Subject: Driverless pallet carriers for our warehouses

Hello,

We run several distribution warehouses. Forklifts there lose hours moving pallets between conveyor stations. We want driverless robots with a powered roller conveyor on top, and would take 200 a year.

Each carries one 1,200 x 1,000 mm pallet, lengthwise, up to 600 kg. All our stations have their roller tops 403 mm above the floor, and pallets may come and go at the same end of the robot. A transfer should take under 10 seconds, and the robot must stop within 10 mm of the station's floor mark.

It must turn on the spot inside a 2.0 m circle and be no wider than 1.25 m. Laden, it should travel at 1.2 m/s, climb 3% ramps and cross 5 mm floor joints. The buildings are dry, and people walk in the same aisles, so ISO 3691-4 applies. One charge should last six hours of mixed work. Our chargers have two sprung plungers, 70 mm apart and 80 mm above the floor.

We repair the robots ourselves. Two fitters with hand tools should change a wheel, a conveyor roller or the battery within an hour. Our workshop hoists lift 400 kg, so the empty robot must weigh less than that.

We can pay about 28,000 euro each. Yours is a sheet-metal and machine shop: please plan without press dies, and remember that your welders work by hand with simple fixtures.

Regards,
Fleet maintenance

---

**What has to be carried, and where it hurts**

I size the running gear for 1,000 kg: the 600 kg pallet and the 400 kg that the hoist allows. The structure's worst moment is a transfer. If a station stands slightly low, the whole pallet, 5,886 N, tips over the last roller.

**Design decisions**

1. **A fixed deck.** All stations are 403 mm high, so a lift would add a drive and earn nothing. The roller axes lie at 373 mm and the rollers are 60 mm across. The lane is 1,025 mm wide. It has a closed front end, a retracting stop at the rear, and 1,284 mm between them. The chains run on the left only, which saves width but puts the lane's middle 25.5 mm right of the robot's. The robot docks that far aside.

2. **One motor for seven rollers.** Motorised rollers would need no chains, but seven motors and drivers must be bought and mended. One 48 V gearmotor drives the first roller, and chains pass the motion on.
   - The roller pitch is 13.5 chain pitches, 171.45 mm. With 17 teeth a loop has 2 x 13.5 + 17 = 44 links, an even number, so no cranked link is needed.
   - Allowing 10% resistance, the pallet needs 589 N x 0.03 m = 18 N m. The motor is rated at 40.
   - At 67 rpm the pallet moves at 0.21 m/s.

3. **The chain's pull stays off the gearhead.** At the 64 N m peak the pull is 64/0.0346 = 1,850 N. On an overhung sprocket, 38 mm from the shaft's collar, it would stress the 14 mm shaft to about 264 MPa, reversing every turn. So the sprocket runs on a 6204 bearing in the plane of its chain, on a stub carried by the motor bracket.

4. **Rollers that lift out.** Each 60 x 3 tube turns on two 6204 bearings on a fixed 20 mm axle. With the full pallet spread over one roller, the tube sees 5,886 x 1,050/8 = 773 N m, or 106 MPa. An M10 screw at each end holds the axle between the side beams. With the chains open and both screws drawn, the roller comes up.

5. **Two drive wheels at mid-length.** A steered wheel at one end would swing the deck round a point outside its middle. With the wheels at mid-length the turning circle is the diagonal over the deck and its safety edges, √(1,450² + 1,126²) = 1,836 mm.

6. **Rockers keep the drive wheels down.** On a rigid six-wheeled frame, the middle wheels would hang 0.03 x 470 x 545/1,015 = 7.6 mm clear at the foot of a ramp. Sprung wheels would follow the floor, but their force doesn't grow with the load. Each drive wheel therefore shares a rocker with a front caster, and the frame stands on the two pivots and two rear casters.
   - The drive wheels carry (545/725) x (290/470) = 46% of a centred load.
   - The rockers swing 3 degrees each way, which lets the wheel move 17 to 18 mm from the casters' line.
   - Stopping at 1 m/s² asks a friction of 1,000/4,550 = 0.22.

7. **Wheel drives.** I allow 6% rolling resistance. On a 3% ramp each wheel needs 0.09 x 9,810 x 0.09/2 = 40 N m, and the 750 W motor with its 20:1 hub gearbox gives 45. Pushing the front casters over a 5 mm joint takes about 2,825 x tan 25.8° = 1,370 N. At a friction of 0.6 the drive wheels grip with 2,730 N. Their own climb takes 2,275 N x 0.0296 m = 67 N m each, above the rating but within the 130 N m peak.

8. **Deck frame.** Three 60 x 40 x 4 cross members carry the side beams and stand on six posts on the frame's webs. I take the tipping pallet on the last two members alone, with the pallet against the right beam. The last member then gets 5.5 kN at its end. At the post's screw holes that is 5,500 x 290/5,490 = 291 MPa. S235 would yield, so these are S355. That leaves a margin of only 355/291 = 1.22, where 1.5 against yield is usual, but it counts the first member as idle. The side beams, 146 mm deep against the members' 40, hardly bend, so all three share. The right beam carries 5,886 x 576/1,076 = 3,150 N, on a roller 600 mm behind the middle member, and the outer members are 686 mm apart. The last one's end then gets 3,150 x (1/3 + 600/686) = 3.8 kN. That is 201 MPa, and S355 keeps 1.77 against yield. Each such transfer repeats the load, so fatigue at the holes and at the lugs' welds must be worked out before release.

9. **The rear stop.** A 12 mm blade on a small electric slide rises 30 mm. Two cheeks take the push of a driven pallet, 64/0.03 = 2,130 N at the motor's peak, to the last cross member, so the slide only lifts. A safety switch confirms that the blade is up before the robot travels.

10. **Seeing people.** Two 270 degree scanners stand at opposite corners in a slot that runs round the base. Bumpers cover the ends near the floor at docking speed, 0.04 m/s. The deck's ends stand 14 mm beyond them, so a leg would meet bare steel before a bumper trips. Each deck end therefore carries a safety edge over its full width, 40 mm deep, which stops the robot as the bumpers do. Once it trips, the robot runs on 5 mm: 4 in the 0.1 s that I allow for the response, and 1 on the ramp. The bumpers set that speed: the charging contacts lie 11 mm behind their face, so they must give 10 mm, 5 to trip and 5 after, which their purchase entry doesn't state yet. The edge is bought to give 20 mm, 5 to trip and 15 after. A floor-code camera reads the station's mark. The robot docks with the rear edge 15 mm off the station, so an error of 10 mm leaves 5 to 25 mm.

11. **Supply and leads.** A 48 V, 40 Ah battery draws out to the right after four screws. Two contactors in series cut the drives. The wheel motors' leads hang free from the rockers. The deck's seven leads pass one blind-mate connector. Four coned pins lead the deck in, and the front two centre it 12 mm before the plug enters.

**Making 200 a year without dies**

- Frame, covers and beams: laser-cut steel, folded where needed. Tabs in slots locate the frame's main plates, so hand welding needs only simple fixtures.
- Deck posts, cross members and roller tubes: sawn from stock, then drilled, tapped or bored.
- Roller heads and drive sprocket: turned C45, with milled and hardened teeth and ground bearing seats.
- Roller caps: turned acetal.
- Wheels: turned aluminium rims with tyres moulded on. That mould is the one forming tool.
- Bought: motors, gearboxes, casters, chains, bearings, battery, sensors and controllers.

**Assembly and service**

1. Weld and coat the frame, then fit the rocker shaft and its buffers.
2. Slide on each complete rocker, then bolt on the casters.
3. Fit the wired panel, slot liners, wheel covers, bumpers and skins.
4. Build the deck on a bench: beams, stop, rollers, motor, chains, guard, covers, and last the safety edges, glued to the end beams only.
5. Lower the deck on to its posts and drive in six M12 screws.
6. Slide in the lid from the rear and the battery from the right.

For a wheel, lift the robot by its four lugs, set it down on stands under the frame, take off the side skirt and wheel cover, and draw eight M6 screws. The right wheel cover comes out only after the battery. For a roller, take off the guard and beam covers first. A whole rocker also needs the front liner off.

**Check against the brief**

| Target | Verdict |
|---|---|
| 600 kg | Rollers and cross members hold against yield by calculation; the members' fatigue isn't shown yet, and the whole path is to be load tested |
| Pallet 1,200 x 1,000 | Met: 1,284 x 1,025 mm |
| Rollers at 403 mm | Met unladen, with new tyres; load and wear lower them; how far is to be measured, and the step that the stations allow is to be asked |
| Transfer under 10 s | Met: 1,375 mm, over the safety edge and the widest gap, at 0.21 m/s is 6.5 s, plus ramps and 0.5 s to lower the stop |
| Stop within 10 mm | To be tested |
| 2.0 m circle, 1.25 m width | Met: 1,836 and 1,126 mm, safety edges included |
| 1.2 m/s | Met: 150 rpm on a 180 mm wheel is 1.41 m/s |
| 3% ramps, 5 mm joints | Enough torque and grip by calculation; to be tested |
| Under 400 kg empty | Planned at 300 kg, but likely to be nearer 340; to be weighed |
| Six hours | To be tested: 1,920 Wh allows 320 W on average, of which the electronics take over 80, while laden travel takes 0.06 x 9,810 x 1.2 = 706 W at the wheels. It can fill about a third of the time at most; if the buyer's share is higher, the battery must grow |
| Charger | Spacing and height met: contacts 70 mm apart, 80 mm high. They lie 11 mm behind the bumper's face and 65 mm behind the deck's safety edge, so the plungers' reach is to be asked of the buyer and tested, above all on a charger tall enough to meet the deck |
| ISO 3691-4 | To be assessed |
| One-hour repairs | To be timed |
| 28,000 euro | Not costed: prices, and shop hours for 200 a year, must be added up first; the single roller motor, die-free sheet work and bought running gear serve it |

**Weak spots, all open but the chains', the first subject to the ISO 3691-4 assessment**

- The scanners look out below the deck, so only the cameras can see what hangs at deck height. The deck's safety edges stop the robot within their own depth at docking speed, but not at 1.2 m/s. Unless the assessment allows that, the deck needs safety-rated sensors at its own height.
- Chains between rollers have fixed centres. Worn ones are replaced, not tightened.
- A full pallet that misses its photocell brings 13 J to the front stop and may leave a slight set. A thicker buffer strip, still to be sized, must prevent it.
- With a load centred 1 m up, the rear casters may lift at about 2.4 m/s² of forward braking, an estimate to be tested. The normal ramp is 1 m/s², but the wheel drivers' braking torque must be capped to stay below the lift.

design.py (build123d, millimetres) builds the pieces and their assembly, and ends with product, the parts list, where each made piece names the folder of its shop programs. Its other words: bodies: what moves as one, the first standing still; joins: how the copies of a body hold; joints: a tree, each at 0 in the pose drawn; stops: copies that meet at the end of a range; couples: gears, screws, belts and cables; rolls: how it runs on the floor; cables: drawn only; order: each copy with the way it comes from, and how far; show: about six seconds of the product at work; along: threaded on before the wire is fixed; carries: the load of its use; yearly: how many are made in a year; spec: the ratings, loads, sizes and flows of such a product; drives: what moves each axis; tools: tool points with their payload. Part 1 of 4:

FILE: design.py
"""Mobile robot with a roller deck, for 600 kg pallets.

x runs along the lane, with the front at -x; the left side is -y. Most sheet pieces have the robot's centre,
on the floor, as their origin; the others have their own.
"""
import math
from functools import cache
from itertools import cycle

from build123d import *


# Base, outside
BASE_X, BASE_Y = 656, 425  # half length, half width
CORNER_CUT, CORNER_ANGLE = 145, 32
SEAM_X, SEAM_Y, SEAM_GAP = 412, 195, 1.5
SKIN = 1.5
TAB, TAB_SCREW = 27, 17  # a cover's flange, and its screws, from the outer face
LEDGE_Z, SOFFIT_Z, TOP_Z = 147, 202, 280
SLIT = 9  # air inlet under the end skirts
BUMPER_OUT, BUMPER_LIP = 15, 3
FLOOR_INSET, BUMPER_GRIP = 4, 7  # the floor's edge from the skin, and the bumper's lip under it
WINDOW_Y, BAND_MID = 271, 238
WINDOW_L, WINDOW_H, WINDOW_T, WINDOW_SCREWS = 102, 40, 4, 89
SIGHT_L, SIGHT_H, SIGHT_UP = 75, 8, 5
LIGHT_L, LIGHT_H, LIGHT_T, LIGHT_Z, LIGHT_SCREWS = 150, 20, 3, 241, 136
BUTTON_Y, STOP_BUTTON_Z, BUTTON_HOLE = 141, 123, 22.3  # IEC 60947-5-1 mounting hole
REAR_STOP_Y, RELEASE_Y = 140, -155  # the rear stop button, clear of the charger, and the brake release button
ISOLATOR_X, ISOLATOR_SCREWS = 185, 52
RANGER_X, RANGER_Z = 500, 92
RANGER_W, RANGER_H, RANGER_T, RANGER_R, RANGER_SCREWS, RANGER_LEAD = 32, 104, 18, 4, 92, 27
RANGER_POCKET, RANGER_POCKET_R, RANGER_TAP = (22, 80, 14), 5.5, (4, 11, 14)
SCANNER_X, SCANNER_Y, SCANNER_D = 545, 340, 72
SCANNER_TURN, SCANNER_BODY, SCANNER_DEPTH, SCANNER_SCREWS = 45, 76, 45, (94, 24)  # each field's edges run along one end and one side
# The charging contacts lie 11 behind the bumper's face, out of its stroke; the charger's sprung plungers reach in over it.
CONTACT_Y, CONTACT_Z, BLOCK_T, BLOCK_SCREWS = 35, 80, 12, 116
BLOCK_L, BLOCK_H, BLOCK_R, BLOCK_PLAY = BLOCK_SCREWS + 24, 46, 4, 1.5  # flush in a window of the rear skirt
CONTACT_D, CONTACT_H, CONTACT_SHANK, CONTACT_THREAD, CONTACT_NUT, LUG_T, LUG_L = 30, 4, 29, 21, 6.8, 1, 24
CONTACT_BRACKET_Y, CONTACT_LEG_X, CONTACT_LEG, CONTACT_KEY, CONTACT_CLEAR = 82, 599, 50, 30, 14

# Scanner slot
WAIST_X, WAIST_Y, WAIST_CUT = 555, 340, 80
LEDGE_T, WAIST_T, LINER_INSET = 3, 2, SKIN + 0.8
COVER_X, COVER_TOP = 160, SOFFIT_Z - 1.5  # a wheel cover's half length and top
LINER_END = -COVER_X - SEAM_GAP
POST_D, POST_SPIGOT, POST_TAP = 16, 10, (6, 14, 18)

# Frame
FLOOR_Z, PLATE, TOP_T = 29, 6, 3
FLOOR_TOP, TOP_UNDER = FLOOR_Z + PLATE, TOP_Z - TOP_T
WEB_Y, WEB_X = 222, 548  # inner face and end
FRONT_FOOT, REAR_FOOT, HORN_Z = 374, 450, 165  # the webs' ends on the floor, and their edge over the rockers' castors
WEB_OUT = WEB_Y + PLATE
SIDE_WAY, END_WAY = (202, 236, 96, 36), (488, 215, 70, 56)  # cable ways in the webs: x, z, length, height
FRONT_BULKHEAD_X, REAR_BULKHEAD_X, SHELF_Z, SHELF = -358, 392, 176, 48
KEY_L, KEY_PLAY, FLOOR_KEY_X, TOP_KEY_X, BULKHEAD_KEY_Y = 60, 0.6, 90, 230, 120  # locating tabs
LID_X, LID_Y, LID_T, LID_LAP = 470, 210, 2, 16  # the opening, and the lid over it
DECK_POST, DECK_POST_L, DECK_POST_PLAY, DECK_POST_TAP = 40, 50, 0.4, (12, 26, 32)  # thread: size, depth, drilled depth
DECK_POST_Y = WEB_OUT + DECK_POST / 2
HARNESS_X, HARNESS_Y = -585, 70  # the connector between base and deck
CONNECTOR, CONNECTOR_DEPTH, CONNECTOR_SCREWS = (30, 84), 27, 100
CONNECTOR_WAYS, CONNECTOR_PITCH = ["rollers", "power", "antenna 2", "antenna 1", "blade", "safety", "signal"], 11
BIG_GROMMET, SMALL_GROMMET = 22, 12  # their holes

# Running gear
WHEEL_D, WHEEL_W, RIM_D, RIM_LAND, TRACK = 180, 55, 165, 2.5, 610  # the tyre's mould closes on the two lands
AXLE_Z = WHEEL_D / 2
# Each rocker is a bogie, with a drive wheel behind its pivot and a castor ahead. The frame stands on the two pivots and the
# two rear castors, so the drive wheels carry close to half of the weight, empty or laden.
ROCKER_Y, ROCKER_T, ROCKER_SWING = 260, 15, 3  # outer face; the wheel moves 18 mm each way from the line of the castors
PIVOT_X, PIVOT_Z, SHAFT_D, KEEPER_DEPTH, KEEPER_SCREWS = -180, 76, 30, 5, 44
BOSS_D, BOSS_COLLAR, BOSS_L, BOSS_STEP = 46, 54, 60, 29
BUSH_D, BUSH_L, BUSH_FLANGE, BUSH_FLANGE_T, BUSH_PLAY, BUSH_PRESS = 36, 22, 46, 2.5, 0.12, 0.06
SHAFT_SEAT, KEEPER_SLOT, END_TAP, END_CHAMFER = SHAFT_D + 0.04, PLATE + 1, (10, 24, 29), 0.5
BOSS_Y = WEB_OUT + 3
SHAFT_END = BOSS_Y + BOSS_L + 3
BUFFER_X, BUFFER_Z, BUFFER_CORE, BUFFER_D, BUFFER_L, BUFFER_HOLE = -291, 105, 20, 30, 35, 42
GEARBOX_PILOT, GEARBOX_NECK, GEARBOX_PCD, GEARBOX_HOLE = 100, 17, 120, 9
DRUM_D, DRUM_FLANGE, DRUM_SEAT, WHEEL_PCD, WHEEL_SCREWS = 110, 140, 30, 126, 8
RIM_RECESS = DRUM_SEAT - (TRACK / 2 - WHEEL_W / 2 - ROCKER_Y)
RIM_HOLE, RIM_FACE = 6.6, WHEEL_W - 9
MOTOR_SQUARE, MOTOR_PILOT, MOTOR_PCD, MOTOR_SHAFT, MOTOR_L = 80, 70, 90, 19, 160  # 80 mm servo flange
MOTOR_PLUGS = (60, 140)  # power and encoder, from the flange
FRONT_CASTER_X, REAR_CASTER_X = -470, 545  # the front pair rises and falls inside the waist
CASTER_Y, CASTER_Z, CASTER_D, CASTER_TRAIL, CASTER_SWEEP = 220, 130, 100, 30, 90
CASTER_PLATE, CASTER_R, CASTER_SCREWS, PAD_T = (110, 135), 14, (80, 105), 10  # EN 12532 top plate
CASTER_BAR = (-35, 15)  # the bar between the two rear pads, outward from the swivels

# Electrics
BATTERY, BATTERY_X, BATTERY_PLAY = (255, 104, 440), 260, 2.5  # width, height, length
BATTERY_SCREWS, BATTERY_NOSE, GRIP = (200, 60), (90, 36, 20), (110, 30)
SOCKET, SOCKET_SCREWS, BATTERY_PLUGS = (120, 56, 80), 140, {"minus": -25, "can": 0, "plus": 25}
HATCH_POST, HATCH_POST_L, HATCH_SCREWS = 16, 106, 60
HATCH_POST_X, HATCH_HALF = (BATTERY[0] + HATCH_POST) / 2 + BATTERY_PLAY, SEAM_X - SEAM_GAP / 2 - BATTERY_X
CAMERA_LIFT, CAMERA_VIEW = 70, (90, 60)  # the floor camera's lens stands 100 over the ground
PANEL_X, PANEL_Y, PANEL_T, AISLE = 460, 208, 5, 84
PANEL_TOP = SHELF_Z + PANEL_T
SOUNDER_X, TIE_X = -120, (-430, -300, -190, -70, 50, 160, 410)
BOARD_X, BOARD_L, BOARD_W, BOARD_T, BOARD_LIFT, BOARD_PITCH = 150, 204, 80, 1.6, 8, 14
BOARD_HOLES, BOARD_PEG_Y = [(x, y) for x in (-95, -7, 95) for y in (18, -33)], 35.4
BOARD_PLUGS = ["switch", "battery", "light 1", "light 2", "light 3", "light 4", "sounder", "start", "deck", "drives", "navigation", "safety", "supply"]
EAR, EAR_T, PLUG_L, PLUG_PITCH = 14, 4, 8, 15  # of the bought units
UNITS = {  # length, width, height and sockets
    "Wheel driver": (130, 85, 48, ["motor", "encoder", "stop", "supply", "can in", "can out", "speed", "logic"]),
    "Converter": (130, 98, 38, ["plus", "minus", "out"]),
    "Brake chopper": (110, 90, 50, ["bus"]),
    "Bus block": (110, 50, 44, ["plus", "minus", "driver 1", "driver 2", "deck", "return", "chopper", "precharge"]),
    "Contactor": (60, 55, 60, ["in", "out", "coil", "mirror"]),
    "Precharge relay": (60, 55, 44, ["in", "out", "coil"]),
    "Main fuse": (70, 36, 30, ["out", "in"]),
    "Navigation computer": (190, 105, 50, ["supply", "switch", "service", "floor", "can", "lens", "camera 1", "camera 2", "camera 3", "camera 4"]),
    "Safety controller": (150, 90, 60, ["coil 1", "coil 2", "driver 1", "driver 2", "scanner 1", "scanner 2", "ranger 1", "ranger 2",
                                        "supply", "stop 1", "stop 2", "bumper 1", "bumper 2", "reset", "deck", "release",
                                        "mirror 1", "mirror 2", "precharge", "network", "speed 1", "speed 2", "rollers", "blade"]),
    "Brake release": (120, 70, 40, ["supply", "button", "driver 1", "driver 2", "safety"]),
    "Network switch": (110, 70, 44, ["radio", "scanner 1", "scanner 2", "navigation", "supply", "safety"]),
    "Radio": (90, 70, 28, ["antenna 1", "antenna 2", "switch"]),
    "Roller driver": (120, 60, 36, ["motor", "hall", "supply", "can", "stop"]),
    "Deck terminal": (150, 60, 30, ["driver", "base", "safety", "load stop", "photocell 1", "photocell 2", "photocell 3"]),
}
LEFT_ROW = {"Wheel driver": (-390, -252), "Converter": (-115,), "Brake chopper": (10,), "Bus block": (130,), "Main fuse": (225,), "Precharge relay": (295,),
            "Contactor": (425, 360)}
RIGHT_ROW = {"Navigation computer": (-360,), "Safety controller": (-180,), "Brake release": (-35,), "Network switch": (310,), "Radio": (413,)}
BAY_ROW, BAY_ROW_X = {"Roller driver": -100, "Deck terminal": 250}, -520

# Deck
DECK_X, DECK_Y, DECK_Z, DECK_TOP = 685, 563, 295, 445  # half length, half width
EDGE_H, EDGE_DEPTH, EDGE_Z, EDGE_LEAD = 40, 40, 367, 150  # the safety edge on each end, above the ways in to the blade's screws; its lead's y
LANE_Y = 538  # the beams' inner faces
BEAM_T, BEAM_FLANGE, FRONT_FLANGE, REAR_FLANGE = 4, 22, 50, 57
FRONT_T, REAR_T = 4, 3  # the front beam is the fixed end stop, and its floor takes the roller motor's torque
FRONT_TOP, REAR_TOP, BAY_TOP, BAY_END, BAY_T = 417, 393, 395, -462.5, 2  # bay cover and rear flange stand within 4 of their rollers
BAY_FLOOR, REAR_FLOOR = DECK_Z + FRONT_T, DECK_Z + REAR_T
FRONT_TAB, FRONT_TAB_SCREW = 32, 21  # a tab ties each end of the top flange to a side beam: its edge and its screw, from the top
BAY_POSTS, BAY_FOOT = [(-485, -445), (-485, 445), (-600, 445)], (-600, -5)  # three posts screwed from below, clear of the base, and one that only stands
BUFFER_STRIP = (8, 18, 1)
CROSS_W, CROSS_H, CROSS_WALL, CROSS_Z, CROSS_PLATE_T, CROSS_SCREWS, BEAM_SCREW_Z = 60, 40, 4, 288, 8, 92, 316
CROSS_L, CROSS_HOLES = 2 * (LANE_Y - CROSS_PLATE_T), (14, 22)  # for the screw, and for its head
LUG, LUG_EYE, LUG_Y = (60, 38, 8), 16, 320  # lifting lugs: length, height, thickness
# Four guide pins have the deck centred 12 before its plug meets the socket, and are its feet on a bench.
GUIDE_Y, GUIDE_D, GUIDE_L, GUIDE_CONE, GUIDE_TIP = 295, 30, 55, 22, 8
GUIDE_SPIGOT, GUIDE_PLAY, GUIDE_FREE = CROSS_HOLES[0] - 0.2, 0.6, 4
GUARD_Y, GUARD_T, GUARD_LOW, GUARD_TOP, GUARD_SLOT = -487, 3, 366, 423, 64  # it is the lane's left guide
FLARE_X, FLARE_ANGLE = 640, 25  # the guide's lead-in
TRAY_Y, TRAY_SCREW_Y, WEAR_STRIP, LINK_WINDOW = GUARD_Y + 2, -493, (1000, 36, 1), (40, 20)
PHOTOCELL_X, PHOTOCELL_Z, TRIMMER = (-552, 25, 597), 425, 45
ANTENNA_X, ANTENNA_Y = 655, 516
BEAM_HOLES = [(-620, 345), (618, 320)]  # cable ways in the right beam
BLADE_T, BLADE_X, BLADE_CREST, BLADE_TOP = 12, 659, 64, 398
BLADE_W, BLADE_Y, BLADE_Z = 170, 25, 310  # in the middle of the lane; when down, all but its crest is flush with the beam
BLADE_PLAY, BLADE_FLOAT, BLADE_SLEEVE = 0.5, 1, 7  # each way: in the cheeks, and on its sleeves
CHEEK_T, CHEEK_BAR = 8, (22, 40)  # the bar's depth at the cross member and at the beam
STOP_STROKE, SLIDE_X, SLIDE_SCREWS, BLADE_SCREWS = 30, 634, 30, (28, 30)
SWITCH, SWITCH_Y, SWITCH_Z, SWITCH_GAP, SWITCH_SCREWS = (22, 26, 60), -25, 348, 2.5, 16  # the blade's safety switch, and the height of its face
BLADE_WINDOW, BLADE_FLAG = (28, 42), 14  # the switch looks through the window, and sees the strip under it only when the blade is up

# Rollers and chains
CHAIN_PITCH, CHAIN_ROLLER, CHAIN_INNER, CHAIN_PLATE_H, CHAIN_OVER_PINS = 12.7, 8.51, 7.75, 11.8, 17  # ISO 606 08B-1
TEETH, TOOTH_W, SPROCKET_D, TOOTH_BEVEL = 17, 7.2, 74, 1
ROOT_D, SEAT_R, SEAT_ANGLE, FLANK_R = 60.5, 4.37, 125, 25  # ISO 606 tooth gap, midway between its least and its greatest form
PITCH_R = CHAIN_PITCH / 2 / math.sin(math.pi / TEETH)
HALF_TOOTH = 180 / TEETH
SPAN = 13.5  # pitches from roller to roller
ROLLER_PITCH = SPAN * CHAIN_PITCH
ROLLERS, ROLLER_D, ROLLER_WALL, ROLLER_Z = 7, 60, 3, 373
ROLLER_X = [(k - 2.5) * ROLLER_PITCH for k in range(ROLLERS)]
CROSS_X = [k * ROLLER_PITCH for k in (-2, 0, 2)]
ROLLER_BORE, ROLLER_SEAT, ROLLER_SEAT_L = ROLLER_D - 2 * ROLLER_WALL, 55, 25
BEARING_BORE, BEARING_D, BEARING_W, BEARING_RELIEF = 20, 47, 14, 41  # 6204
ROLLER_END = LANE_Y - 4
HEAD_D, HEAD_L, HEAD_COLLAR, HEAD_SPIGOT, RINGS = ROLLER_SEAT - 0.1, 70, 43, 20, (4, 26)
HEAD_SEAT, CAP_SEAT = BEARING_D - 0.012, BEARING_D - 0.08  # press fits
CAP_FLANGE = 6
CAP_RECESS, END_PLAY = 3.5, 0.5  # the right bearing lies that deep in the cap, and that far from its circlip
CAP_SKIRT_D, CAP_SKIRT_L = 50, 10  # the wall under the barb is thin, so that it gives
CAP_NECK_D = ROLLER_SEAT - 0.1  # only the skirt is tight in the tube: the neck round the bearing has room to swell
CAP_L, CAP_PRESS, BARB_D, BARB_GROOVE_D, BARB_GROOVE_Z = 30, 0.1, ROLLER_SEAT + 0.7, ROLLER_SEAT + 1, 20
# Each axle is bolted tight between the beams, and lifts out when its two screws are drawn. Each bearing lies between a shoulder in the
# roller and a circlip outside it, so that all chains run in line whichever way a pallet pushes the roller.
AXLE_HOLE, AXLE_WASHER, AXLE_FLATS = 11, (30, 2.5), 17  # the flats take a thin spanner, between the cap and the beam
CLIP_T, CLIP_D, CLIP_GROOVE_D, CLIP_GROOVE_W = 1.2, 24.2, 19, 1.3  # DIN 471, 20 x 1.2
CLIP_GROOVES = (-ROLLER_END - CLIP_GROOVE_W, ROLLER_END - CAP_RECESS + END_PLAY)
TUBE_L = 2 * ROLLER_END - (HEAD_L - HEAD_SPIGOT) - CAP_FLANGE
CHAIN_Y = [ring + TOOTH_W / 2 - ROLLER_END for ring in RINGS]
DRIVE_X = ROLLER_X[0] - ROLLER_PITCH * math.cos(math.radians(HALF_TOOTH))
DRIVE_Z = ROLLER_Z - ROLLER_PITCH * math.sin(math.radians(HALF_TOOTH))
DRIVE_Y, DRIVE_L, DRIVE_PILOT, DRIVE_PCD, DRIVE_SHAFT, BRACKET_T = -461, 225, 40, 52, 14, 5  # 60 mm gearhead flange
BRACKET_W, BRACKET_FOOT, BRACKET_SCREWS, BRACKET_SCREW_Y, WASHER_T = 136, 75, (90, 34), DRIVE_Y + 37, 1.6
DRIVE_COLLAR, DRIVE_END, DRIVE_KEY, KEY_LENGTH, KEY_TOP, KEYWAY_TOP = 5, 35, 5, 25, 9, 9.3  # DIN 6885 key
# The drive sprocket runs on a 6204 in the plane of its chain, on a stub that the motor's bracket carries: the gearhead gives only torque.
HUB_D, HUB_L, SET_SCREW_Z = 32, DRIVE_Y - CHAIN_Y[1] + BEARING_W / 2 - DRIVE_COLLAR, 33
SPROCKET_BORE, SPROCKET_RING, BELL_L, BELL_DEPTH = DRIVE_SHAFT + 0.02, (BEARING_W - TOOTH_W) / 2, 22, BEARING_W + 2
STUB_D, STUB_COLLAR_D, STUB_COLLAR = BEARING_BORE - 0.01, 26, 4  # g6; the bearing floats on it
STUB_PLATE_H, STUB_PLATE_T, STUB_SCREWS, STUB_SPACER_D, STUB_SPACER_L = 36, 8, 106, 18, 50

TAP_DRILL = {3: 2.5, 4: 3.3, 5: 4.2, 6: 5.0, 8: 6.8, 10: 8.5, 12: 10.2, 16: 14.0}  # ISO metric coarse
UP, DOWN, FRONT, REAR, LEFT, RIGHT = (0, 0, 1), (0, 0, -1), (-1, 0, 0), (1, 0, 0), (0, -1, 0), (0, 1, 0)
SIDES = (-1, 1)
CORNERS = [(-1, 1), (1, -1), (-1, -1), (1, 1)]  # the two scanner corners first
HERE, HALF_TURN, FLIP = Location(), Rot(0, 0, 180), Rot(180, 0, 0)
STANDING = (Align.CENTER, Align.CENTER, Align.MIN)
HANGING = (Align.CENTER, Align.CENTER, Align.MAX)


# ---------------------------------------------------------------- construction geometry

def aim(x, y, z, way):
    """A place whose z points that way; on an upright face its y points up."""
    level = Vector(UP).cross(Vector(way))
    return Location(Plane((x, y, z), x_dir=level if level.length else REAR, z_dir=way))


def across(x, y, inward):
    """An upright sketch plane on a face: its x points inward, its y is the height above the floor."""
    return Plane((x, y, 0), x_dir=inward, z_dir=Vector(inward).cross(Vector(UP)))


def grid(a, b):
    return [(i * a / 2, j * b / 2) for i in SIDES for j in (SIDES if b else (0,))]


def ring(pcd, count, start=0):
    angles = [math.radians(start + 360 * k / count) for k in range(count)]
    return [(pcd / 2 * math.cos(a), pcd / 2 * math.sin(a)) for a in angles]


def on(places, points, z=0, turn=HERE):
    """The same pattern of points on each place."""
    return [place * Pos(x, y, z) * turn for place in places for x, y in points]


def plan(places):
    return [(place.position.X, place.position.Y) for place in places]


def twice(places):
    return [*places, *(HALF_TURN * place for place in places)]


def outline(*points):
    """A closed sketch through points; a third number rounds that corner."""
    if sum(a[0] * b[1] - b[0] * a[1] for a, b in zip(points, points[1:] + points[:1])) < 0:
        points = points[::-1]
    with BuildSketch() as sketch:
        Polygon(*[p[:2] for p in points], align=None)
        for p in points:
            if len(p) > 2 and p[2]:
                fillet(sketch.vertices().sort_by_distance((p[0], p[1], 0))[0], p[2])
    return sketch.sketch


def strip(path, t, r=None):
    """The section of a folded sheet: path is one face of it, and the metal lies to the left. Inner radius r, or t."""
    r, points = r or t, [Vector(*p) for p in path]
    ways = [(b - a).normalized() for a, b in zip(points, points[1:])]
    near, far = [], []
    for point, come, go in zip(points, ways[:1] + ways, ways + ways[-1:]):
        shifted = point + Vector(UP).cross(come + go) * (t / (1 + come.dot(go)))
        turn = come.cross(go).Z
        radii = (0, 0) if abs(turn) < 1e-9 else (r + t, r) if turn > 0 else (r, r + t)
        near.append((point.X, point.Y, radii[0]))
        far.append((shifted.X, shifted.Y, radii[1]))
    return outline(*near, *far[::-1])


def corner(inset=0.0):
    """The two ends of the base's front right corner cut, that far inside the skin."""
    a = math.radians(CORNER_ANGLE)
    return [(inset - BASE_X, BASE_Y - CORNER_CUT * math.tan(a) - inset * math.tan(math.pi / 4 - a / 2)),
            (CORNER_CUT - BASE_X + inset * math.tan(a / 2), BASE_Y - inset)]


def front_plan(inset, end, r=0):
    """The base's plan from x = end round the front and back again."""
    right = [(end, BASE_Y - inset), *[(x, y, r) for x, y in corner(inset)[::-1]]]
    return right + [(p[0], -p[1], *p[2:]) for p in right[::-1]]


def waist_plan(inset=0.0):
    x, y, ease = inset - WAIST_X, WAIST_Y - inset, inset * math.tan(math.radians(22.5))
    right = [(LINER_END, y), (WAIST_CUT - WAIST_X + ease, y), (x, WAIST_Y - WAIST_CUT - ease)]
    return right + [(a, -b) for a, b in right[::-1]]


def tapped_hole(size, thread_depth, drilled_depth):
    Hole(size / 2, thread_depth)
    Hole(TAP_DRILL[size] / 2, drilled_depth)


def foot(z):
    return strip([(0, z + 8), (0, z), (TAB, z)], SKIN)


def brim(z):
    return strip([(TAB, z), (0, z), (0, z - 8)], SKIN)


def gap_centres():
    """Of the tooth gap on +y: the centre of its seat, the centre of its flank on the +x side, and the way from the one to the other."""
    seat, way = Vector(0, ROOT_D / 2 + SEAT_R), Vector(0, -1).rotate(Axis.Z, SEAT_ANGLE / 2)
    return seat, seat + way * (SEAT_R + FLANK_R), way


def tooth_gaps():
    """A sprocket's outline, with a seat on +y: each flank runs on from its seat without a corner."""
    (seat, flank, way), tip = gap_centres(), SPROCKET_D / 2
    lean = math.degrees(math.acos((flank.length ** 2 + tip ** 2 - FLANK_R ** 2) / (2 * flank.length * tip)))
    low, high = seat + way * SEAT_R, flank.normalized().rotate(Axis.Z, lean) * tip
    far_low, far_high = Vector(-low.X, low.Y), Vector(-high.X, high.Y)
    gap = (high, low, Vector(0, ROOT_D / 2), far_low, far_high, high.rotate(Axis.Z, 2 * HALF_TOOTH))
    with BuildSketch() as sketch:
        with BuildLine():
            for k in range(TEETH):
                top, start, root, end, rise, following = (point.rotate(Axis.Z, 2 * HALF_TOOTH * k) for point in gap)
                RadiusArc(top, start, -FLANK_R)
                ThreePointArc(start, root, end)
                RadiusArc(end, rise, -FLANK_R)
                RadiusArc(rise, following, -tip)
        make_face()
    return sketch.sketch


def sockets(unit):
    """Each socket's place on a bought unit's face: along it, and up."""
    length, _, _, names = UNITS[unit]
    most = (length - 40) // PLUG_PITCH + 1
    rows = [names[k:k + most] for k in range(0, len(names), most)]
    return {name: ((k - (len(row) - 1) / 2) * PLUG_PITCH, 18 + 16 * j) for j, row in enumerate(rows) for k, name in enumerate(row)}


def ears(unit):
    length, width = UNITS[unit][:2]
    return [(s * (length - EAR) / 2, s * (width + EAR) / 2) for s in SIDES]


def board_plug_x(name):
    return (BOARD_PLUGS.index(name) - (len(BOARD_PLUGS) - 1) / 2) * BOARD_PITCH


# ---------------------------------------------------------------- where each copy stands

ENDS = twice([HERE])
HUBS = [aim(0, s * ROCKER_Y, AXLE_Z, (0, s, 0)) for s in SIDES]
MOTORS = on(HUBS, [(0, 0)], -GEARBOX_NECK)
WHEELS = on(HUBS, [(0, 0)], DRUM_SEAT - RIM_RECESS)
CASTERS = [Pos(x, s * CASTER_Y, CASTER_Z) for x in (FRONT_CASTER_X, REAR_CASTER_X) for s in SIDES]
BULKHEADS = [Pos(FRONT_BULKHEAD_X, 0, 0), Pos(REAR_BULKHEAD_X, 0, 0) * HALF_TURN]
WINDOWS = [aim(i * BASE_X, j * WINDOW_Y, BAND_MID, (i, 0, 0)) for i, j in CORNERS]
CUT_MID = (Vector(*corner()[0]) + Vector(*corner()[1])) / 2
CUT_WAY = Vector(RIGHT).rotate(Axis.Z, CORNER_ANGLE)
LIGHTS = [aim(-i * CUT_MID.X, j * CUT_MID.Y, LIGHT_Z, (-i * CUT_WAY.X, j * CUT_WAY.Y, 0)) for i, j in CORNERS]
RANGERS = twice([aim(-RANGER_X, BASE_Y, RANGER_Z, RIGHT)])
SCANNERS = twice([Pos(-SCANNER_X, SCANNER_Y, LEDGE_Z - LEDGE_T) * Rot(0, 0, SCANNER_TURN)])
STOP_BUTTONS = [aim(-BASE_X, 0, STOP_BUTTON_Z, FRONT), aim(BASE_X, REAR_STOP_Y, STOP_BUTTON_Z, REAR)]
BAND_FITTINGS = [aim(-BASE_X, y, BAND_MID, FRONT) for y in (-BUTTON_Y, BUTTON_Y, 0)]
RELEASE = aim(BASE_X, RELEASE_Y, BAND_MID, REAR)
SIDE_FITTINGS = twice([aim(-ISOLATOR_X, -BASE_Y, BAND_MID, LEFT)])  # the isolator
BLOCK = aim(BASE_X - BLOCK_T, 0, CONTACT_Z, REAR)
LINER_POSTS = twice([Pos(x, s * y, FLOOR_TOP) for x, y in ((-440, 380), (-605, 100)) for s in SIDES])
LINER_POSTS += twice([Pos(s * 100, -385, FLOOR_TOP) for s in SIDES])  # under the wheel covers
CORNER_TABS = [(-BASE_X, 300, REAR, 50), (-456, BASE_Y, LEFT, 60)]  # middle, inward, width
CORNER_SCREWS = [(-i * (x + way[0] * TAB_SCREW), j * (y + way[1] * TAB_SCREW)) for i, j in CORNERS for x, y, way, _ in CORNER_TABS]
END_SCREWS = [(i * (BASE_X - TAB_SCREW), j * 150) for i in SIDES for j in SIDES]
SIDE_SCREWS = [(x, s * (BASE_Y - TAB_SCREW)) for s in SIDES for x in (-386, -150, 150, 386)]  # between rollers and cross members
SKIRT_SCREWS = [*SIDE_SCREWS[:6], (96, BASE_Y - TAB_SCREW)]  # the right skirt ends at the battery hatch
HEADS = [aim(x, -ROLLER_END, ROLLER_Z, RIGHT) * Rot(0, 0, k % 2 * HALF_TOOTH) for k, x in enumerate(ROLLER_X)]
ROLLER_ENDS = [aim(x, s * ROLLER_END, ROLLER_Z, (0, -s, 0)) for x in ROLLER_X for s in SIDES]
ROLLER_BEARINGS = [end * Pos(0, 0, depth) for end, depth in zip(ROLLER_ENDS, cycle((0, CAP_RECESS)))]
DRIVE = aim(DRIVE_X, DRIVE_Y, DRIVE_Z, LEFT) * Rot(0, 0, HALF_TOOTH)
DRIVE_FACE = aim(DRIVE_X, DRIVE_Y, DRIVE_Z, LEFT)
STUB_PLATE = DRIVE_FACE * Pos(0, 0, BRACKET_T + STUB_SPACER_L)
SPROCKET = DRIVE * Pos(0, 0, DRIVE_COLLAR + HUB_L) * Rot(0, 180, 0)
PHOTOCELLS = [aim(x, LANE_Y + BEAM_T, PHOTOCELL_Z, RIGHT) for x in PHOTOCELL_X]
PHOTOCELL_SCREWS = [(15, 0), (55, 0)]
END_BOLTS = [(x, z) for x in (25 - DECK_X, DECK_X - 25) for z in (320, 370)] + [(25 - DECK_X, FRONT_TOP - FRONT_TAB_SCREW), (-495, BEAM_SCREW_Z)]
BLADE = aim(BLADE_X, BLADE_Y, BLADE_Z, REAR)
BLADE_HOLES = [(x, BLADE_SCREWS[1]) for x, _ in grid(BLADE_SCREWS[0], 0)]
BLADE_SWITCH = Pos(BLADE_X - SWITCH_GAP - SWITCH[0] / 2, SWITCH_Y, REAR_FLOOR)
SWITCH_HOLES = [(0, s * SWITCH_SCREWS / 2) for s in SIDES]
DECK_EDGES = [aim(-DECK_X, 0, EDGE_Z, FRONT) * HALF_TURN, aim(DECK_X, 0, EDGE_Z, REAR)]  # both leads on the right
BOARD = Pos(BOARD_X, AISLE - PLUG_L + BOARD_W / 2, PANEL_TOP + BOARD_LIFT) * HALF_TURN
PACK = aim(BATTERY_X, BASE_Y - SKIN, FLOOR_TOP + BATTERY[1] / 2, RIGHT)
PACK_SOCKET = Pos(BATTERY_X, BASE_Y - SKIN - BATTERY[2] - SOCKET[1] / 2, FLOOR_TOP)
DECK_SOCKET, DECK_PLUG = Pos(HARNESS_X, HARNESS_Y, TOP_Z), Pos(HARNESS_X, HARNESS_Y, BAY_FLOOR)
CONNECTOR_HOLES = [(0, s * CONNECTOR_SCREWS / 2) for s in SIDES]
FLOOR_UNITS = [Pos(x, 0, FLOOR_TOP + lift) * Rot(0, 0, 90) for x, lift in ((0, CAMERA_LIFT), (SOUNDER_X, 0))]
FLOOR_UNIT_SCREWS = 84
UNIT_AT = {
    **{name: [Pos(x, -AISLE - UNITS[name][1] / 2, PANEL_TOP) for x in xs] for name, xs in LEFT_ROW.items()},
    **{name: [Pos(x, AISLE + UNITS[name][1] / 2, PANEL_TOP) * HALF_TURN for x in xs] for name, xs in RIGHT_ROW.items()},
    **{name: [Pos(BAY_ROW_X, y, BAY_FLOOR) * Rot(0, 0, 90)] for name, y in BAY_ROW.items()},
}
AT = {
    **UNIT_AT,
    "Web": [aim(0, y, 0, LEFT) for y in (-WEB_Y, WEB_OUT)],
    "Deck post": [Pos(x, s * DECK_POST_Y, CROSS_Z) for x in CROSS_X for s in SIDES],
    "Caster pad": [CASTERS[0] * HALF_TURN, CASTERS[1]],
    "Hatch post": [Pos(BATTERY_X + s * HATCH_POST_X, BASE_Y - SKIN - HATCH_POST / 2, FLOOR_Z) for s in SIDES],
    "Keeper": [aim(PIVOT_X, s * WEB_Y, PIVOT_Z + SHAFT_D / 2 - KEEPER_DEPTH, (0, -s, 0)) for s in SIDES],
    "Rocker buffer": [aim(BUFFER_X, s * WEB_OUT, BUFFER_Z, (0, s, 0)) for s in SIDES],
    "Rocker arm": [aim(0, y, AXLE_Z, LEFT) for y in (ROCKER_T - ROCKER_Y, ROCKER_Y)],
    "Rocker boss": [aim(PIVOT_X, s * BOSS_Y, PIVOT_Z, (0, s, 0)) for s in SIDES],
    "Rocker bush": [aim(PIVOT_X, s * y, PIVOT_Z, (0, s * way, 0)) for s in SIDES for y, way in ((BOSS_Y, -1), (BOSS_Y + BOSS_L, 1))],
    "End washer": [aim(PIVOT_X, s * SHAFT_END, PIVOT_Z, (0, s, 0)) for s in SIDES],
    "Hub bearing": [hub * Pos(0, 0, z) for hub in HUBS for z in (20, 46)],
    "Gearbox screw": on(HUBS, ring(GEARBOX_PCD, 6), -ROCKER_T, FLIP),
    "Motor screw": on(MOTORS, ring(MOTOR_PCD, 4, 45), -10, FLIP),
    "Wheel screw": on(WHEELS, ring(WHEEL_PCD, WHEEL_SCREWS), RIM_FACE),
    "Caster wheel": on(CASTERS, [(CASTER_TRAIL, 0)], CASTER_D / 2 - CASTER_Z),
    "Caster screw": on(CASTERS, grid(*CASTER_SCREWS), -8, FLIP),
    "Battery screw": on([PACK], grid(*BATTERY_SCREWS), SKIN),
    "Hatch screw": on([PACK], grid(2 * HATCH_POST_X, HATCH_SCREWS), SKIN),
    "Camera spacer": on(FLOOR_UNITS[:1], grid(FLOOR_UNIT_SCREWS, 0), -CAMERA_LIFT),
    "Floor unit screw": on(FLOOR_UNITS, grid(FLOOR_UNIT_SCREWS, 0), EAR_T) + on([PACK_SOCKET], grid(SOCKET_SCREWS, 0), EAR_T),
    "Socket screw": on([DECK_SOCKET], CONNECTOR_HOLES, EAR_T),
    "Unit screw": [place for name in (*LEFT_ROW, *RIGHT_ROW) for place in on(UNIT_AT[name], ears(name), EAR_T)],
    "Board spacer": on([BOARD], BOARD_HOLES, -BOARD_LIFT),
    "Board screw": on([BOARD], BOARD_HOLES, BOARD_T),
    "Panel screw": on(BULKHEADS, [(SHELF - PLATE - 14, s * 56) for s in SIDES], PANEL_TOP),
    "Liner screw": on(LINER_POSTS, [(0, 0)], -PLATE, FLIP),
    "Scanner screw": on(SCANNERS, grid(*SCANNER_SCREWS), -5, FLIP),
    "Skirt nut": on([HERE], CORNER_SCREWS, FLOOR_TOP + SKIN) + on([HERE], END_SCREWS, FLOOR_TOP + SLIT + SKIN),
    "Skirt spacer": on([HERE], END_SCREWS, FLOOR_TOP),
    "Corner skirt screw": on([HERE], CORNER_SCREWS, FLOOR_Z, FLIP),
    "End skirt screw": on([HERE], END_SCREWS, FLOOR_Z, FLIP),
    "Side skirt screw": on([HERE], SKIRT_SCREWS, FLOOR_Z - SKIN, FLIP),
    "Band screw": on([HERE], CORNER_SCREWS + END_SCREWS + SIDE_SCREWS, TOP_Z + SKIN),
    "Lid screw": [Pos(x, s * (LID_Y + 7), TOP_Z + LID_T) for s in SIDES for x in (-386, -171, 171, 386)],  # under the gaps between the rollers
    "Window screw": on(WINDOWS, grid(WINDOW_SCREWS, 0), WINDOW_T),
    "Light screw": on(LIGHTS, grid(LIGHT_SCREWS, 0), LIGHT_T),
    "Ranger screw": on(RANGERS, [(0, s * RANGER_SCREWS / 2) for s in SIDES], -SKIN, FLIP),
    "Panel nut": on([*STOP_BUTTONS, *BAND_FITTINGS, RELEASE], [(0, 0)], -SKIN, FLIP),
    "Side fitting screw": on(SIDE_FITTINGS, grid(ISOLATOR_SCREWS, 0)),
    "Charging contact": on([BLOCK], grid(2 * CONTACT_Y, 0), BLOCK_T),
    "Contact nut": [place for z in (0, -CONTACT_NUT - LUG_T) for place in on([BLOCK], grid(2 * CONTACT_Y, 0), z, FLIP)],
    "Contact lug": on([BLOCK], grid(2 * CONTACT_Y, 0), -CONTACT_NUT, FLIP),
    "Block screw": on([BLOCK], grid(BLOCK_SCREWS, 0), -PLATE, FLIP),
    "Beam grommet": [aim(x, LANE_Y, z, LEFT) for x, z in BEAM_HOLES],
    "Antenna grommet": [Pos(ANTENNA_X, -ANTENNA_Y, REAR_TOP)],
    "Tray grommet": [Pos(ANTENNA_X, -ANTENNA_Y, CROSS_Z + CROSS_H + SKIN)],
    "Cross member": [Pos(x, 0, CROSS_Z + CROSS_H / 2) for x in CROSS_X],
    "Cross plate": [aim(x, s * CROSS_L / 2, CROSS_Z + CROSS_H / 2, (0, s, 0)) for x in CROSS_X for s in SIDES],
    "Lifting lug": [aim(x + LUG[2] / 2, s * LUG_Y, CROSS_Z + CROSS_H, FRONT) for x in CROSS_X[::2] for s in SIDES],
    "Guide pin": [Pos(x, s * GUIDE_Y, CROSS_Z) for x in CROSS_X[::2] for s in SIDES],
    "Stop cheek": [aim(0, BLADE_Y + s * (BLADE_W - CHEEK_T) / 2 + CHEEK_T / 2, 0, LEFT) for s in SIDES],
    "Cross screw": [aim(x + dx, s * (LANE_Y + BEAM_T), BEAM_SCREW_Z, (0, s, 0)) for s in SIDES for x in CROSS_X for dx, _ in grid(CROSS_SCREWS, 0)],
    "Deck screw": [Pos(x, s * DECK_POST_Y, CROSS_Z + CROSS_WALL) for x in CROSS_X for s in SIDES],
    "End beam nut": [aim(x, s * (LANE_Y - (FRONT_T if x < 0 else REAR_T)), z, (0, -s, 0)) for s in SIDES for x, z in END_BOLTS],
    "End beam screw": [aim(x, s * (LANE_Y + BEAM_T), z, (0, s, 0)) for s in SIDES for x, z in END_BOLTS],
    "Beam cover screw": [aim(x, s * (DECK_Y - 10), DECK_Z, DOWN) for s in SIDES for x in (-570, -190, 190, 570)],
    "Roller tube": on(HEADS, [(0, 0)], HEAD_L - HEAD_SPIGOT),
    "Roller axle": [aim(x, 0, ROLLER_Z, RIGHT) for x in ROLLER_X],
    "Circlip": [place * Pos(0, 0, -play) * FLIP for place, play in zip(ROLLER_BEARINGS, cycle((0, END_PLAY)))],
    "Axle washer": [aim(x, s * (LANE_Y + BEAM_T), ROLLER_Z, (0, s, 0)) for s in SIDES for x in ROLLER_X],
    "Chain": [Pos(DRIVE_X, CHAIN_Y[1], DRIVE_Z) * Rot(0, -HALF_TOOTH, 0) * Rot(90, 0, 0),
              *(Pos(x, CHAIN_Y[k % 2], ROLLER_Z) * Rot(90 + 180 * (k % 2), 0, 0) for k, x in enumerate(ROLLER_X[:-1]))],
    "Set screw": [SPROCKET * aim(KEY_TOP + 6, 0, SET_SCREW_Z, REAR)],
    "Gearmotor screw": on([DRIVE_FACE], ring(DRIVE_PCD, 4, 45), BRACKET_T),
    "Stub spacer": on([DRIVE_FACE], grid(STUB_SCREWS, 0), BRACKET_T),
    "Stub plate screw": on([STUB_PLATE], grid(STUB_SCREWS, 0), STUB_PLATE_T),
    "Stub screw": on([STUB_PLATE], [(0, 0)], STUB_PLATE_T),
    "Bracket washer": on([Pos(DRIVE_X, BRACKET_SCREW_Y, DECK_Z)], grid(*BRACKET_SCREWS), 0, FLIP),
    "Bay unit screw": [place for name in BAY_ROW for place in on(UNIT_AT[name], ears(name), EAR_T)] + on([DECK_PLUG], CONNECTOR_HOLES, EAR_T),
    "Bay post": on([HERE], [*BAY_POSTS, BAY_FOOT], BAY_FLOOR),
    "Bay screw": on([HERE], BAY_POSTS, DECK_Z, FLIP),
    "Guard screw": [aim(x, GUARD_T - LANE_Y, GUARD_TOP + 8, RIGHT) for x in (-ROLLER_X[-1], *ROLLER_X)],
    "Tray screw": [Pos(x, TRAY_SCREW_Y, CROSS_Z + CROSS_H + SKIN) for x in CROSS_X],
    "Photocell screw": on(PHOTOCELLS, PHOTOCELL_SCREWS, 12),
    "Slide screw": [aim(SLIDE_X + 11, BLADE_Y + s * SLIDE_SCREWS / 2, DECK_Z, DOWN) for s in SIDES],
    "Switch screw": on([BLADE_SWITCH], SWITCH_HOLES, -REAR_T, FLIP),
    "Blade sleeve": on([BLADE], BLADE_HOLES, -BLADE_FLOAT),
    "Blade screw": on([BLADE], BLADE_HOLES, BLADE_T + BLADE_FLOAT),
    "Antenna": [Pos(-ANTENNA_X, ANTENNA_Y, FRONT_TOP), Pos(ANTENNA_X, -ANTENNA_Y, GUARD_TOP)],
}
BULKHEAD_KEYS = [(-PLATE / 2, s * BULKHEAD_KEY_Y) for s in SIDES]
CONTACT_LEGS = [(CONTACT_LEG_X, s * (CONTACT_BRACKET_Y - PLATE / 2)) for s in SIDES]
KEEPER_HOLES = [(x, 15) for x, _ in grid(KEEPER_SCREWS, 0)]
AT["Keeper screw"] = on(AT["Keeper"], KEEPER_HOLES, PLATE)
AT["Buffer screw"] = on(AT["Rocker buffer"], [(0, 0)], BUFFER_L)
AT["Buffer nut"] = on(AT["Rocker buffer"], [(0, 0)], -PLATE, FLIP)
AT["Shaft screw"] = on(AT["End washer"], [(0, 0)], PLATE)
AT["Axle screw"] = on(AT["Axle washer"], [(0, 0)], AXLE_WASHER[1])
AT["Bay unit nut"] = on(AT["Bay unit screw"], [(0, 0)], -EAR_T - FRONT_T, FLIP)
AT["Bracket screw"] = on(AT["Bracket washer"], [(0, 0)], WASHER_T)
AT["Bracket nut"] = on(AT["Bracket washer"], [(0, 0)], -FRONT_T - BRACKET_T, FLIP) + on([DRIVE_FACE], grid(STUB_SCREWS, 0), 0, FLIP)
KEY_HOLES, KEY_HOLE_D = [Pos(x, y, DECK_Z) for x, y in CORNER_SCREWS[::2] + END_SCREWS], 10  # over the bands' screws
AT["Antenna nut"] = [place * Pos(0, 0, -t) * FLIP for place, t in zip(AT["Antenna"], (FRONT_T, GUARD_T))]


def seen_from(place, places):
    """Those places in the coordinates of a piece that stands at place."""
    return [place.inverse() * other for other in places]


# ---------------------------------------------------------------- welded frame

@cache
def make_floor():
    edge, bay, motor = FLOOR_INSET - BASE_Y, -WEB_OUT - 7, MOTOR_SQUARE / 2 + 5
    wheel = [(-85, edge, 4), (-85, bay, 6), (-motor, bay, 6), (-motor, GEARBOX_NECK + MOTOR_L + 5 - ROCKER_Y, 10)]  # room for wheel and motor to drop
    half = front_plan(FLOOR_INSET, 0, 6)[1:-1] + wheel + [(-x, y, r) for x, y, r in wheel[::-1]]
    with BuildPart() as floor:
        extrude(Plane.XY.offset(FLOOR_Z) * outline(*half, *[(-x, -y, r) for x, y, r in half]), PLATE)
        with BuildSketch(Plane.XY.offset(FLOOR_Z)):
            with Locations(*plan(CASTERS)):
                Circle(CASTER_SWEEP)
            with Locations(*grid(2 * FLOOR_KEY_X, WEB_Y + WEB_OUT)):
                Rectangle(KEY_L + KEY_PLAY, PLATE + KEY_PLAY)
            with Locations(*plan(on(BULKHEADS, BULKHEAD_KEYS))):
                Rectangle(PLATE + KEY_PLAY, KEY_L + KEY_PLAY)
            with Locations(*CONTACT_LEGS):
                Rectangle(CONTACT_KEY + KEY_PLAY, PLATE + KEY_PLAY)
            with Locations(*plan(AT["Hatch post"])):
                Rectangle(HATCH_POST + KEY_PLAY, HATCH_POST)
            with Locations((BATTERY_X, BASE_Y - BATTERY[2] / 2)):
                RectangleRounded(BATTERY[0] - 100, BATTERY[2] - 80, 20)  # the battery slides on the two lands beside it
            RectangleRounded(*CAMERA_VIEW, 6)
            with Locations((SOUNDER_X, 0)), Locations((0, 0), *ring(38, 6, 30)):
                Circle(5)
        extrude(amount=PLATE, mode=Mode.SUBTRACT)
        for screws, d in (("Liner screw", 6.6), ("Corner skirt screw", 6.6), ("End skirt screw", 6.6), ("Side skirt screw", 5), ("Floor unit screw", 4), ("Camera spacer", 4)):
            with Locations(*AT[screws]):
                Hole(d / 2, 12)
    return floor.part


@cache
def make_hatch_post():
    with BuildPart() as post:
        Box(HATCH_POST, HATCH_POST, HATCH_POST_L, align=STANDING)
        with Locations(*seen_from(AT["Hatch post"][1], AT["Hatch screw"][:2])):
            Hole(5 / 2, HATCH_POST + SKIN)
    return post.part


@cache
def make_web():
    arch = 172
    front, rear = ([(52, arch, 20), (52, FLOOR_TOP), (foot, FLOOR_TOP), (foot, horn - 30, 20), (foot + 30, horn, 10), (WEB_X, horn), (WEB_X, TOP_UNDER)]
                   for foot, horn in ((FRONT_FOOT, HORN_Z), (REAR_FOOT, CASTER_Z + PAD_T)))
    with BuildPart() as web:
        with BuildSketch():
            add(outline(*rear, *[(-p[0], *p[1:]) for p in front[::-1]]))
            with Locations(*grid(2 * FLOOR_KEY_X, 0)), Locations((0, FLOOR_TOP)):
                Rectangle(KEY_L, 2 * (PLATE - 0.5))
            with Locations(*grid(2 * TOP_KEY_X, 0)), Locations((0, TOP_UNDER)):
                Rectangle(KEY_L, 2 * (TOP_T - 0.5))
            for x, z, length, height in (SIDE_WAY, END_WAY):
                with Locations((-x, z), (x, z)):
                    RectangleRounded(length, height, 12, mode=Mode.SUBTRACT)
            with Locations((BATTERY_X, FLOOR_TOP)):
                RectangleRounded(BATTERY[0] + 2 * BATTERY_PLAY, 2 * (BATTERY[1] + BATTERY_PLAY), 8, mode=Mode.SUBTRACT)
        extrude(amount=PLATE)
        with Locations((PIVOT_X, PIVOT_Z)):
            Hole(SHAFT_SEAT / 2)
        with Locations((BUFFER_X, BUFFER_Z)):
            Hole(12.5 / 2)
        with Locations(*seen_from(AT["Web"][0], AT["Keeper screw"][:2])):
            Hole(6 / 2, 3 * PLATE)
    return web.part


@cache
def make_bulkhead():
    with BuildPart() as bulkhead:
        extrude(across(-PLATE, 0, REAR) * strip([(SHELF, SHELF_Z), (0, SHELF_Z), (0, FLOOR_TOP)], PLATE, 8), WEB_Y, both=True)
        with Locations(*on([HERE], BULKHEAD_KEYS, FLOOR_TOP)):
            Box(PLATE, KEY_L, PLATE - 0.5, align=HANGING)
        with BuildSketch(Plane(aim(0, 0, 95, FRONT))):
            RectangleRounded(340, 76, 20)
        extrude(amount=PLATE, mode=Mode.SUBTRACT)
        with Locations(*seen_from(BULKHEADS[0], AT["Panel screw"][:2])):
            Hole(6 / 2, 12)
    return bulkhead.part


@cache
def make_caster_beam():
    (x, y), (inner, outer) = (size / 2 for size in CASTER_PLATE), CASTER_BAR
    near, far = CASTER_Y - y, CASTER_Y + y
    pad = [(-inner, near, 6), (x, near, 10), (x, far, CASTER_R), (-x, far, CASTER_R), (-x, near, CASTER_R), (-outer, near, 10)]
    with BuildPart() as beam:
        extrude(outline(*pad, *[(a, -b, r) for a, b, r in pad[::-1]]), PAD_T)
        with GridLocations(0, 2 * CASTER_Y, 1, 2), Locations(*grid(*CASTER_SCREWS)):
            Hole(10 / 2)
    return beam.part

@cache
def make_contact_bracket():  # it carries the charging contacts on the frame
    face, side, end = BASE_X - BLOCK_T, CONTACT_BRACKET_Y, CONTACT_LEG_X - CONTACT_LEG / 2
    low, high = FLOOR_TOP + SLIT + 4, CONTACT_Z + BLOCK_H / 2  # clear of the skirt's flange
    with BuildPart() as bracket:
        extrude(Plane.XY.offset(low) * strip([(end, -side), (face, -side), (face, side), (end, side)], PLATE, 8), high - low)
        with Locations(*on([HERE], CONTACT_LEGS, FLOOR_TOP)):
            Box(CONTACT_LEG, PLATE, low - FLOOR_TOP, align=STANDING)
            Box(CONTACT_KEY, PLATE, PLATE - 0.5, align=HANGING)
        with BuildSketch(Plane(BLOCK)):
            with Locations((0, -CONTACT_CLEAR)):
                RectangleRounded(2 * (CONTACT_Y + CONTACT_CLEAR), BLOCK_H, 6, align=(Align.CENTER, Align.MIN))  # air round the live nuts and lugs
        extrude(amount=-PLATE, mode=Mode.SUBTRACT)
        with Locations(*AT["Block screw"]):
            Hole(5.5 / 2, PLATE)
    return bracket.part


@cache
def make_top_plate():
    half = front_plan(2 * SKIN + 0.5, 0, 4)[1:-1]
    with BuildPart() as plate:
        with BuildSketch(Plane.XY.offset(TOP_Z)):
            add(outline(*half, *[(-x, -y, r) for x, y, r in half]))
            RectangleRounded(2 * LID_X, 2 * LID_Y, 12, mode=Mode.SUBTRACT)
            with Locations(*grid(2 * TOP_KEY_X, WEB_Y + WEB_OUT)):
                Rectangle(KEY_L + KEY_PLAY, PLATE + KEY_PLAY, mode=Mode.SUBTRACT)
            with Locations(*[(x, s * DECK_POST_Y) for x in CROSS_X for s in SIDES]):
                Rectangle(DECK_POST + DECK_POST_PLAY, DECK_POST + DECK_POST_PLAY, mode=Mode.SUBTRACT)
            with Locations((HARNESS_X, HARNESS_Y)):
                RectangleRounded(CONNECTOR[0] + 1, CONNECTOR[1] + 1, 3, mode=Mode.SUBTRACT)
            datum, clock, *free = plan(AT["Guide pin"])  # a hole and a slot locate the deck; the rear pins only lead it in
            with Locations(datum):
                Circle((GUIDE_D + GUIDE_PLAY) / 2, mode=Mode.SUBTRACT)
            with Locations(clock):
                SlotOverall(GUIDE_D + GUIDE_FREE, GUIDE_D + GUIDE_PLAY, rotation=90, mode=Mode.SUBTRACT)
            with Locations(*free):
                Circle((GUIDE_D + GUIDE_FREE) / 2, mode=Mode.SUBTRACT)
        extrude(amount=-TOP_T)
        with Locations(*AT["Band screw"], *AT["Lid screw"], *AT["Socket screw"]):
            Hole(4 / 2, 8)
    return plate.part


@cache
def make_deck_post():
    with BuildPart() as post:
        Box(DECK_POST, DECK_POST, DECK_POST_L, align=HANGING)
        tapped_hole(*DECK_POST_TAP)
    return post.part


@cache
def make_lid():  # it draws out to the rear under the deck
    with BuildPart() as lid:
        with BuildSketch(Plane.XY.offset(TOP_Z)):
            RectangleRounded(2 * (LID_X + LID_LAP), 2 * (LID_Y + LID_LAP), 10)
        extrude(amount=LID_T)
        with Locations(*AT["Lid screw"]):
            Hole(4.5 / 2, LID_T)
    return lid.part


# ---------------------------------------------------------------- rockers and wheels

@cache
def make_rocker_shaft():
    with BuildPart() as shaft:
        Cylinder(SHAFT_D / 2, 2 * SHAFT_END, rotation=(90, 0, 0))
        chamfer(shaft.edges().filter_by(GeomType.CIRCLE), END_CHAMFER)
        with Locations(*[(0, s * (WEB_Y - PLATE / 2), SHAFT_D / 2 - KEEPER_DEPTH) for s in SIDES]):
            Box(SHAFT_D, KEEPER_SLOT, KEEPER_DEPTH, align=STANDING, mode=Mode.SUBTRACT)
        with Locations(*[aim(0, s * SHAFT_END, 0, (0, s, 0)) for s in SIDES]):
            tapped_hole(*END_TAP)
    return shaft.part


@cache
def make_keeper():  # DIN 15058 axle holder
    with BuildPart() as keeper:
        with BuildSketch():
            RectangleRounded(KEEPER_SCREWS + 24, 27, 3, align=(Align.CENTER, Align.MIN))
        extrude(amount=PLATE)
        with Locations(*KEEPER_HOLES):
            Hole(6.6 / 2)
    return keeper.part


@cache
def make_rocker_arm():
    pivot, buffer, pad = PIVOT_Z - AXLE_Z, BUFFER_Z - AXLE_Z, CASTER_Z + PAD_T - AXLE_Z
    nose, neck = FRONT_CASTER_X - CASTER_PLATE[0] / 2 + 8, FRONT_CASTER_X + CASTER_PLATE[0] / 2 + 5
    with BuildPart() as arm:
        with BuildSketch():
            add(outline((74, -64, 30), (74, 74, 60), (-55, 74, 50), (PIVOT_X, pivot + 55, 150), (neck, pad + 46, 80), (nose, pad + 18, 8), (nose, pad),
                        (neck, pad, 8), (neck + 60, pad - 60, 40), (PIVOT_X - 20, pivot - 36, 80), (-75, -40, 20), (-55, -64, 20)))
            with Locations((FRONT_CASTER_X, pad)):
                Rectangle(KEY_L, 2 * (PAD_T - 0.5))
        extrude(amount=ROCKER_T)
        Hole(GEARBOX_PILOT / 2)
        with Locations(*ring(GEARBOX_PCD, 6)):
            Hole(GEARBOX_HOLE / 2)
        with Locations((PIVOT_X, pivot)):
            Hole((BOSS_D + KEY_PLAY) / 2)
        with Locations((BUFFER_X, buffer)):
            Hole(BUFFER_HOLE / 2)
    return arm.part


@cache
def make_caster_pad():  # under the rocker arm's nose, whose tab stands in its slot
    with BuildPart() as pad:
        with BuildSketch():
            RectangleRounded(*CASTER_PLATE, CASTER_R)
            with Locations((0, ROCKER_Y - ROCKER_T / 2 - CASTER_Y)):
                Rectangle(KEY_L + KEY_PLAY, ROCKER_T + KEY_PLAY, mode=Mode.SUBTRACT)
        extrude(amount=PAD_T)
        with Locations(*grid(*CASTER_SCREWS)):
            Hole(10 / 2)
    return pad.part


@cache
def make_rocker_boss():
    bore, shank, collar = BUSH_D / 2, BOSS_D / 2, BOSS_COLLAR / 2
    with BuildPart() as boss:
        revolve(Plane.XZ * outline((bore + 0.5, 0), (shank - 1, 0), (shank, 1), (shank, BOSS_STEP), (collar, BOSS_STEP), (collar, BOSS_L - 1), (collar - 1, BOSS_L),
                                   (bore + 0.5, BOSS_L), (bore, BOSS_L - 0.5), (bore, 0.5)), Axis.Z)
    return boss.part


@cache
def make_rocker_bush():
    bore, seat, flange, end = (SHAFT_D + BUSH_PLAY) / 2, (BUSH_D + BUSH_PRESS) / 2, BUSH_FLANGE / 2, -BUSH_L
    with BuildPart() as bush:
        revolve(Plane.XZ * outline((bore + 0.5, end), (seat - 0.5, end), (seat, end + 1.5), (seat, 0), (flange, 0), (flange, BUSH_FLANGE_T),
                                   (bore + 1, BUSH_FLANGE_T), (bore, BUSH_FLANGE_T - 1), (bore, end + 0.5)), Axis.Z)
    return bush.part


@cache
def make_end_washer():
    with BuildPart() as washer:
        Cylinder(BUSH_FLANGE / 2, PLATE, align=STANDING)
        Hole(10.5 / 2)
    return washer.part


@cache
def make_rim():
    bore, recess, out = (DRUM_D + 0.06) / 2, (DRUM_FLANGE + 2) / 2, RIM_D / 2
    with BuildPart() as rim:
        revolve(Plane.XZ * outline((recess, 0), (out, 0), (out, WHEEL_W), (recess, WHEEL_W), (recess, RIM_FACE), (bore + 0.5, RIM_FACE), (bore, RIM_FACE - 0.5),
                                   (bore, RIM_RECESS + 1), (bore + 1, RIM_RECESS), (recess, RIM_RECESS)), Axis.Z)
        with Locations(*ring(WHEEL_PCD, WHEEL_SCREWS)):
            Hole(RIM_HOLE / 2)
    return rim.part


@cache
def make_tyre():  # moulded on to the rim's knurled tread
    near, far = RIM_LAND, WHEEL_W - RIM_LAND
    with BuildPart() as tyre:
        revolve(Plane.XZ * outline((RIM_D / 2, near), (WHEEL_D / 2, near + 1, 3), (WHEEL_D / 2, far - 1, 3), (RIM_D / 2, far)), Axis.Z)
    return tyre.part


@cache
def make_gearbox():  # the fixed spindle of the hub gearbox
    neck, pilot = -GEARBOX_NECK, (GEARBOX_PILOT - 0.04) / 2
    with BuildPart() as gearbox:
        revolve(Plane.XZ * outline((MOTOR_PILOT / 2 + 0.02, neck), (pilot - 1, neck), (pilot, neck + 1), (pilot, 0), (68, 0), (68, 14), (33, 14), (33, 20), (30, 20), (30, 60),
                                   (16, 60), (16, neck + 4), (MOTOR_PILOT / 2 + 0.02, neck + 4)), Axis.Z)
        with Locations(*ring(GEARBOX_PCD, 6)):
            Hole(8 / 2, 14)
        with Locations(*on([HERE], ring(MOTOR_PCD, 4, 45), neck)):
            Hole(5 / 2, 13)
    return gearbox.part


@cache
def make_gearbox_input():
    with BuildPart() as sun:
        with Locations((0, 0, 5 - GEARBOX_NECK)):
            Cylinder(15.95, 72.5, align=STANDING)
            Cylinder(MOTOR_SHAFT / 2, 30, align=STANDING, mode=Mode.SUBTRACT)
            with Locations((0, MOTOR_SHAFT / 2)):
                Box(6, 5.6, 30, align=STANDING, mode=Mode.SUBTRACT)
    return sun.part


@cache
def make_gearbox_drum():
    drum, flange = DRUM_D / 2, DRUM_FLANGE / 2
    with BuildPart() as hub:
        revolve(Plane.XZ * outline((39, 15.5), (flange, 15.5), (flange, DRUM_SEAT), (drum, DRUM_SEAT), (drum, 69), (drum - 1, 70), (0, 70), (0, 61), (36, 61), (36, 56), (39, 56)), Axis.Z)
        with Locations(*on([HERE], ring(WHEEL_PCD, WHEEL_SCREWS), DRUM_SEAT)):
            Hole(6 / 2, 15)
    return hub.part


@cache
def make_hub_bearing():
    with BuildPart() as bearing:
        Cylinder(78 / 2, 10, align=STANDING)
        Hole(60.04 / 2)
    return bearing.part


@cache
def make_wheel_motor():
    with BuildPart() as motor:
        with BuildSketch():
            Rectangle(MOTOR_SQUARE, MOTOR_SQUARE)
            Circle(52, mode=Mode.INTERSECT)
        extrude(amount=-10)
        with BuildSketch():
            RegularPolygon(MOTOR_SQUARE / 2, 8, major_radius=False, rotation=22.5)
        extrude(amount=30 - MOTOR_L)
        Cylinder(37, MOTOR_L, align=HANGING)  # brake and encoder
        Cylinder(MOTOR_PILOT / 2, 3, align=STANDING)
        with Locations(*[(0, 46, -z) for z in MOTOR_PLUGS]):
            Box(36, 24, 26)
        revolve(Plane.XZ * outline((0, 3), (9.55, 3), (9.55, -14), (25, -14), (25, -98), (9.55, -98), (9.55, -108), (31, -108), (31, -114), (9.55, -114), (9.55, -140),
                                   (20, -140), (20, -144), (0, -144)), Axis.Z, mode=Mode.SUBTRACT)
        with Locations(*ring(MOTOR_PCD, 4, 45)):
            Hole(5.5 / 2, 10)
    return motor.part
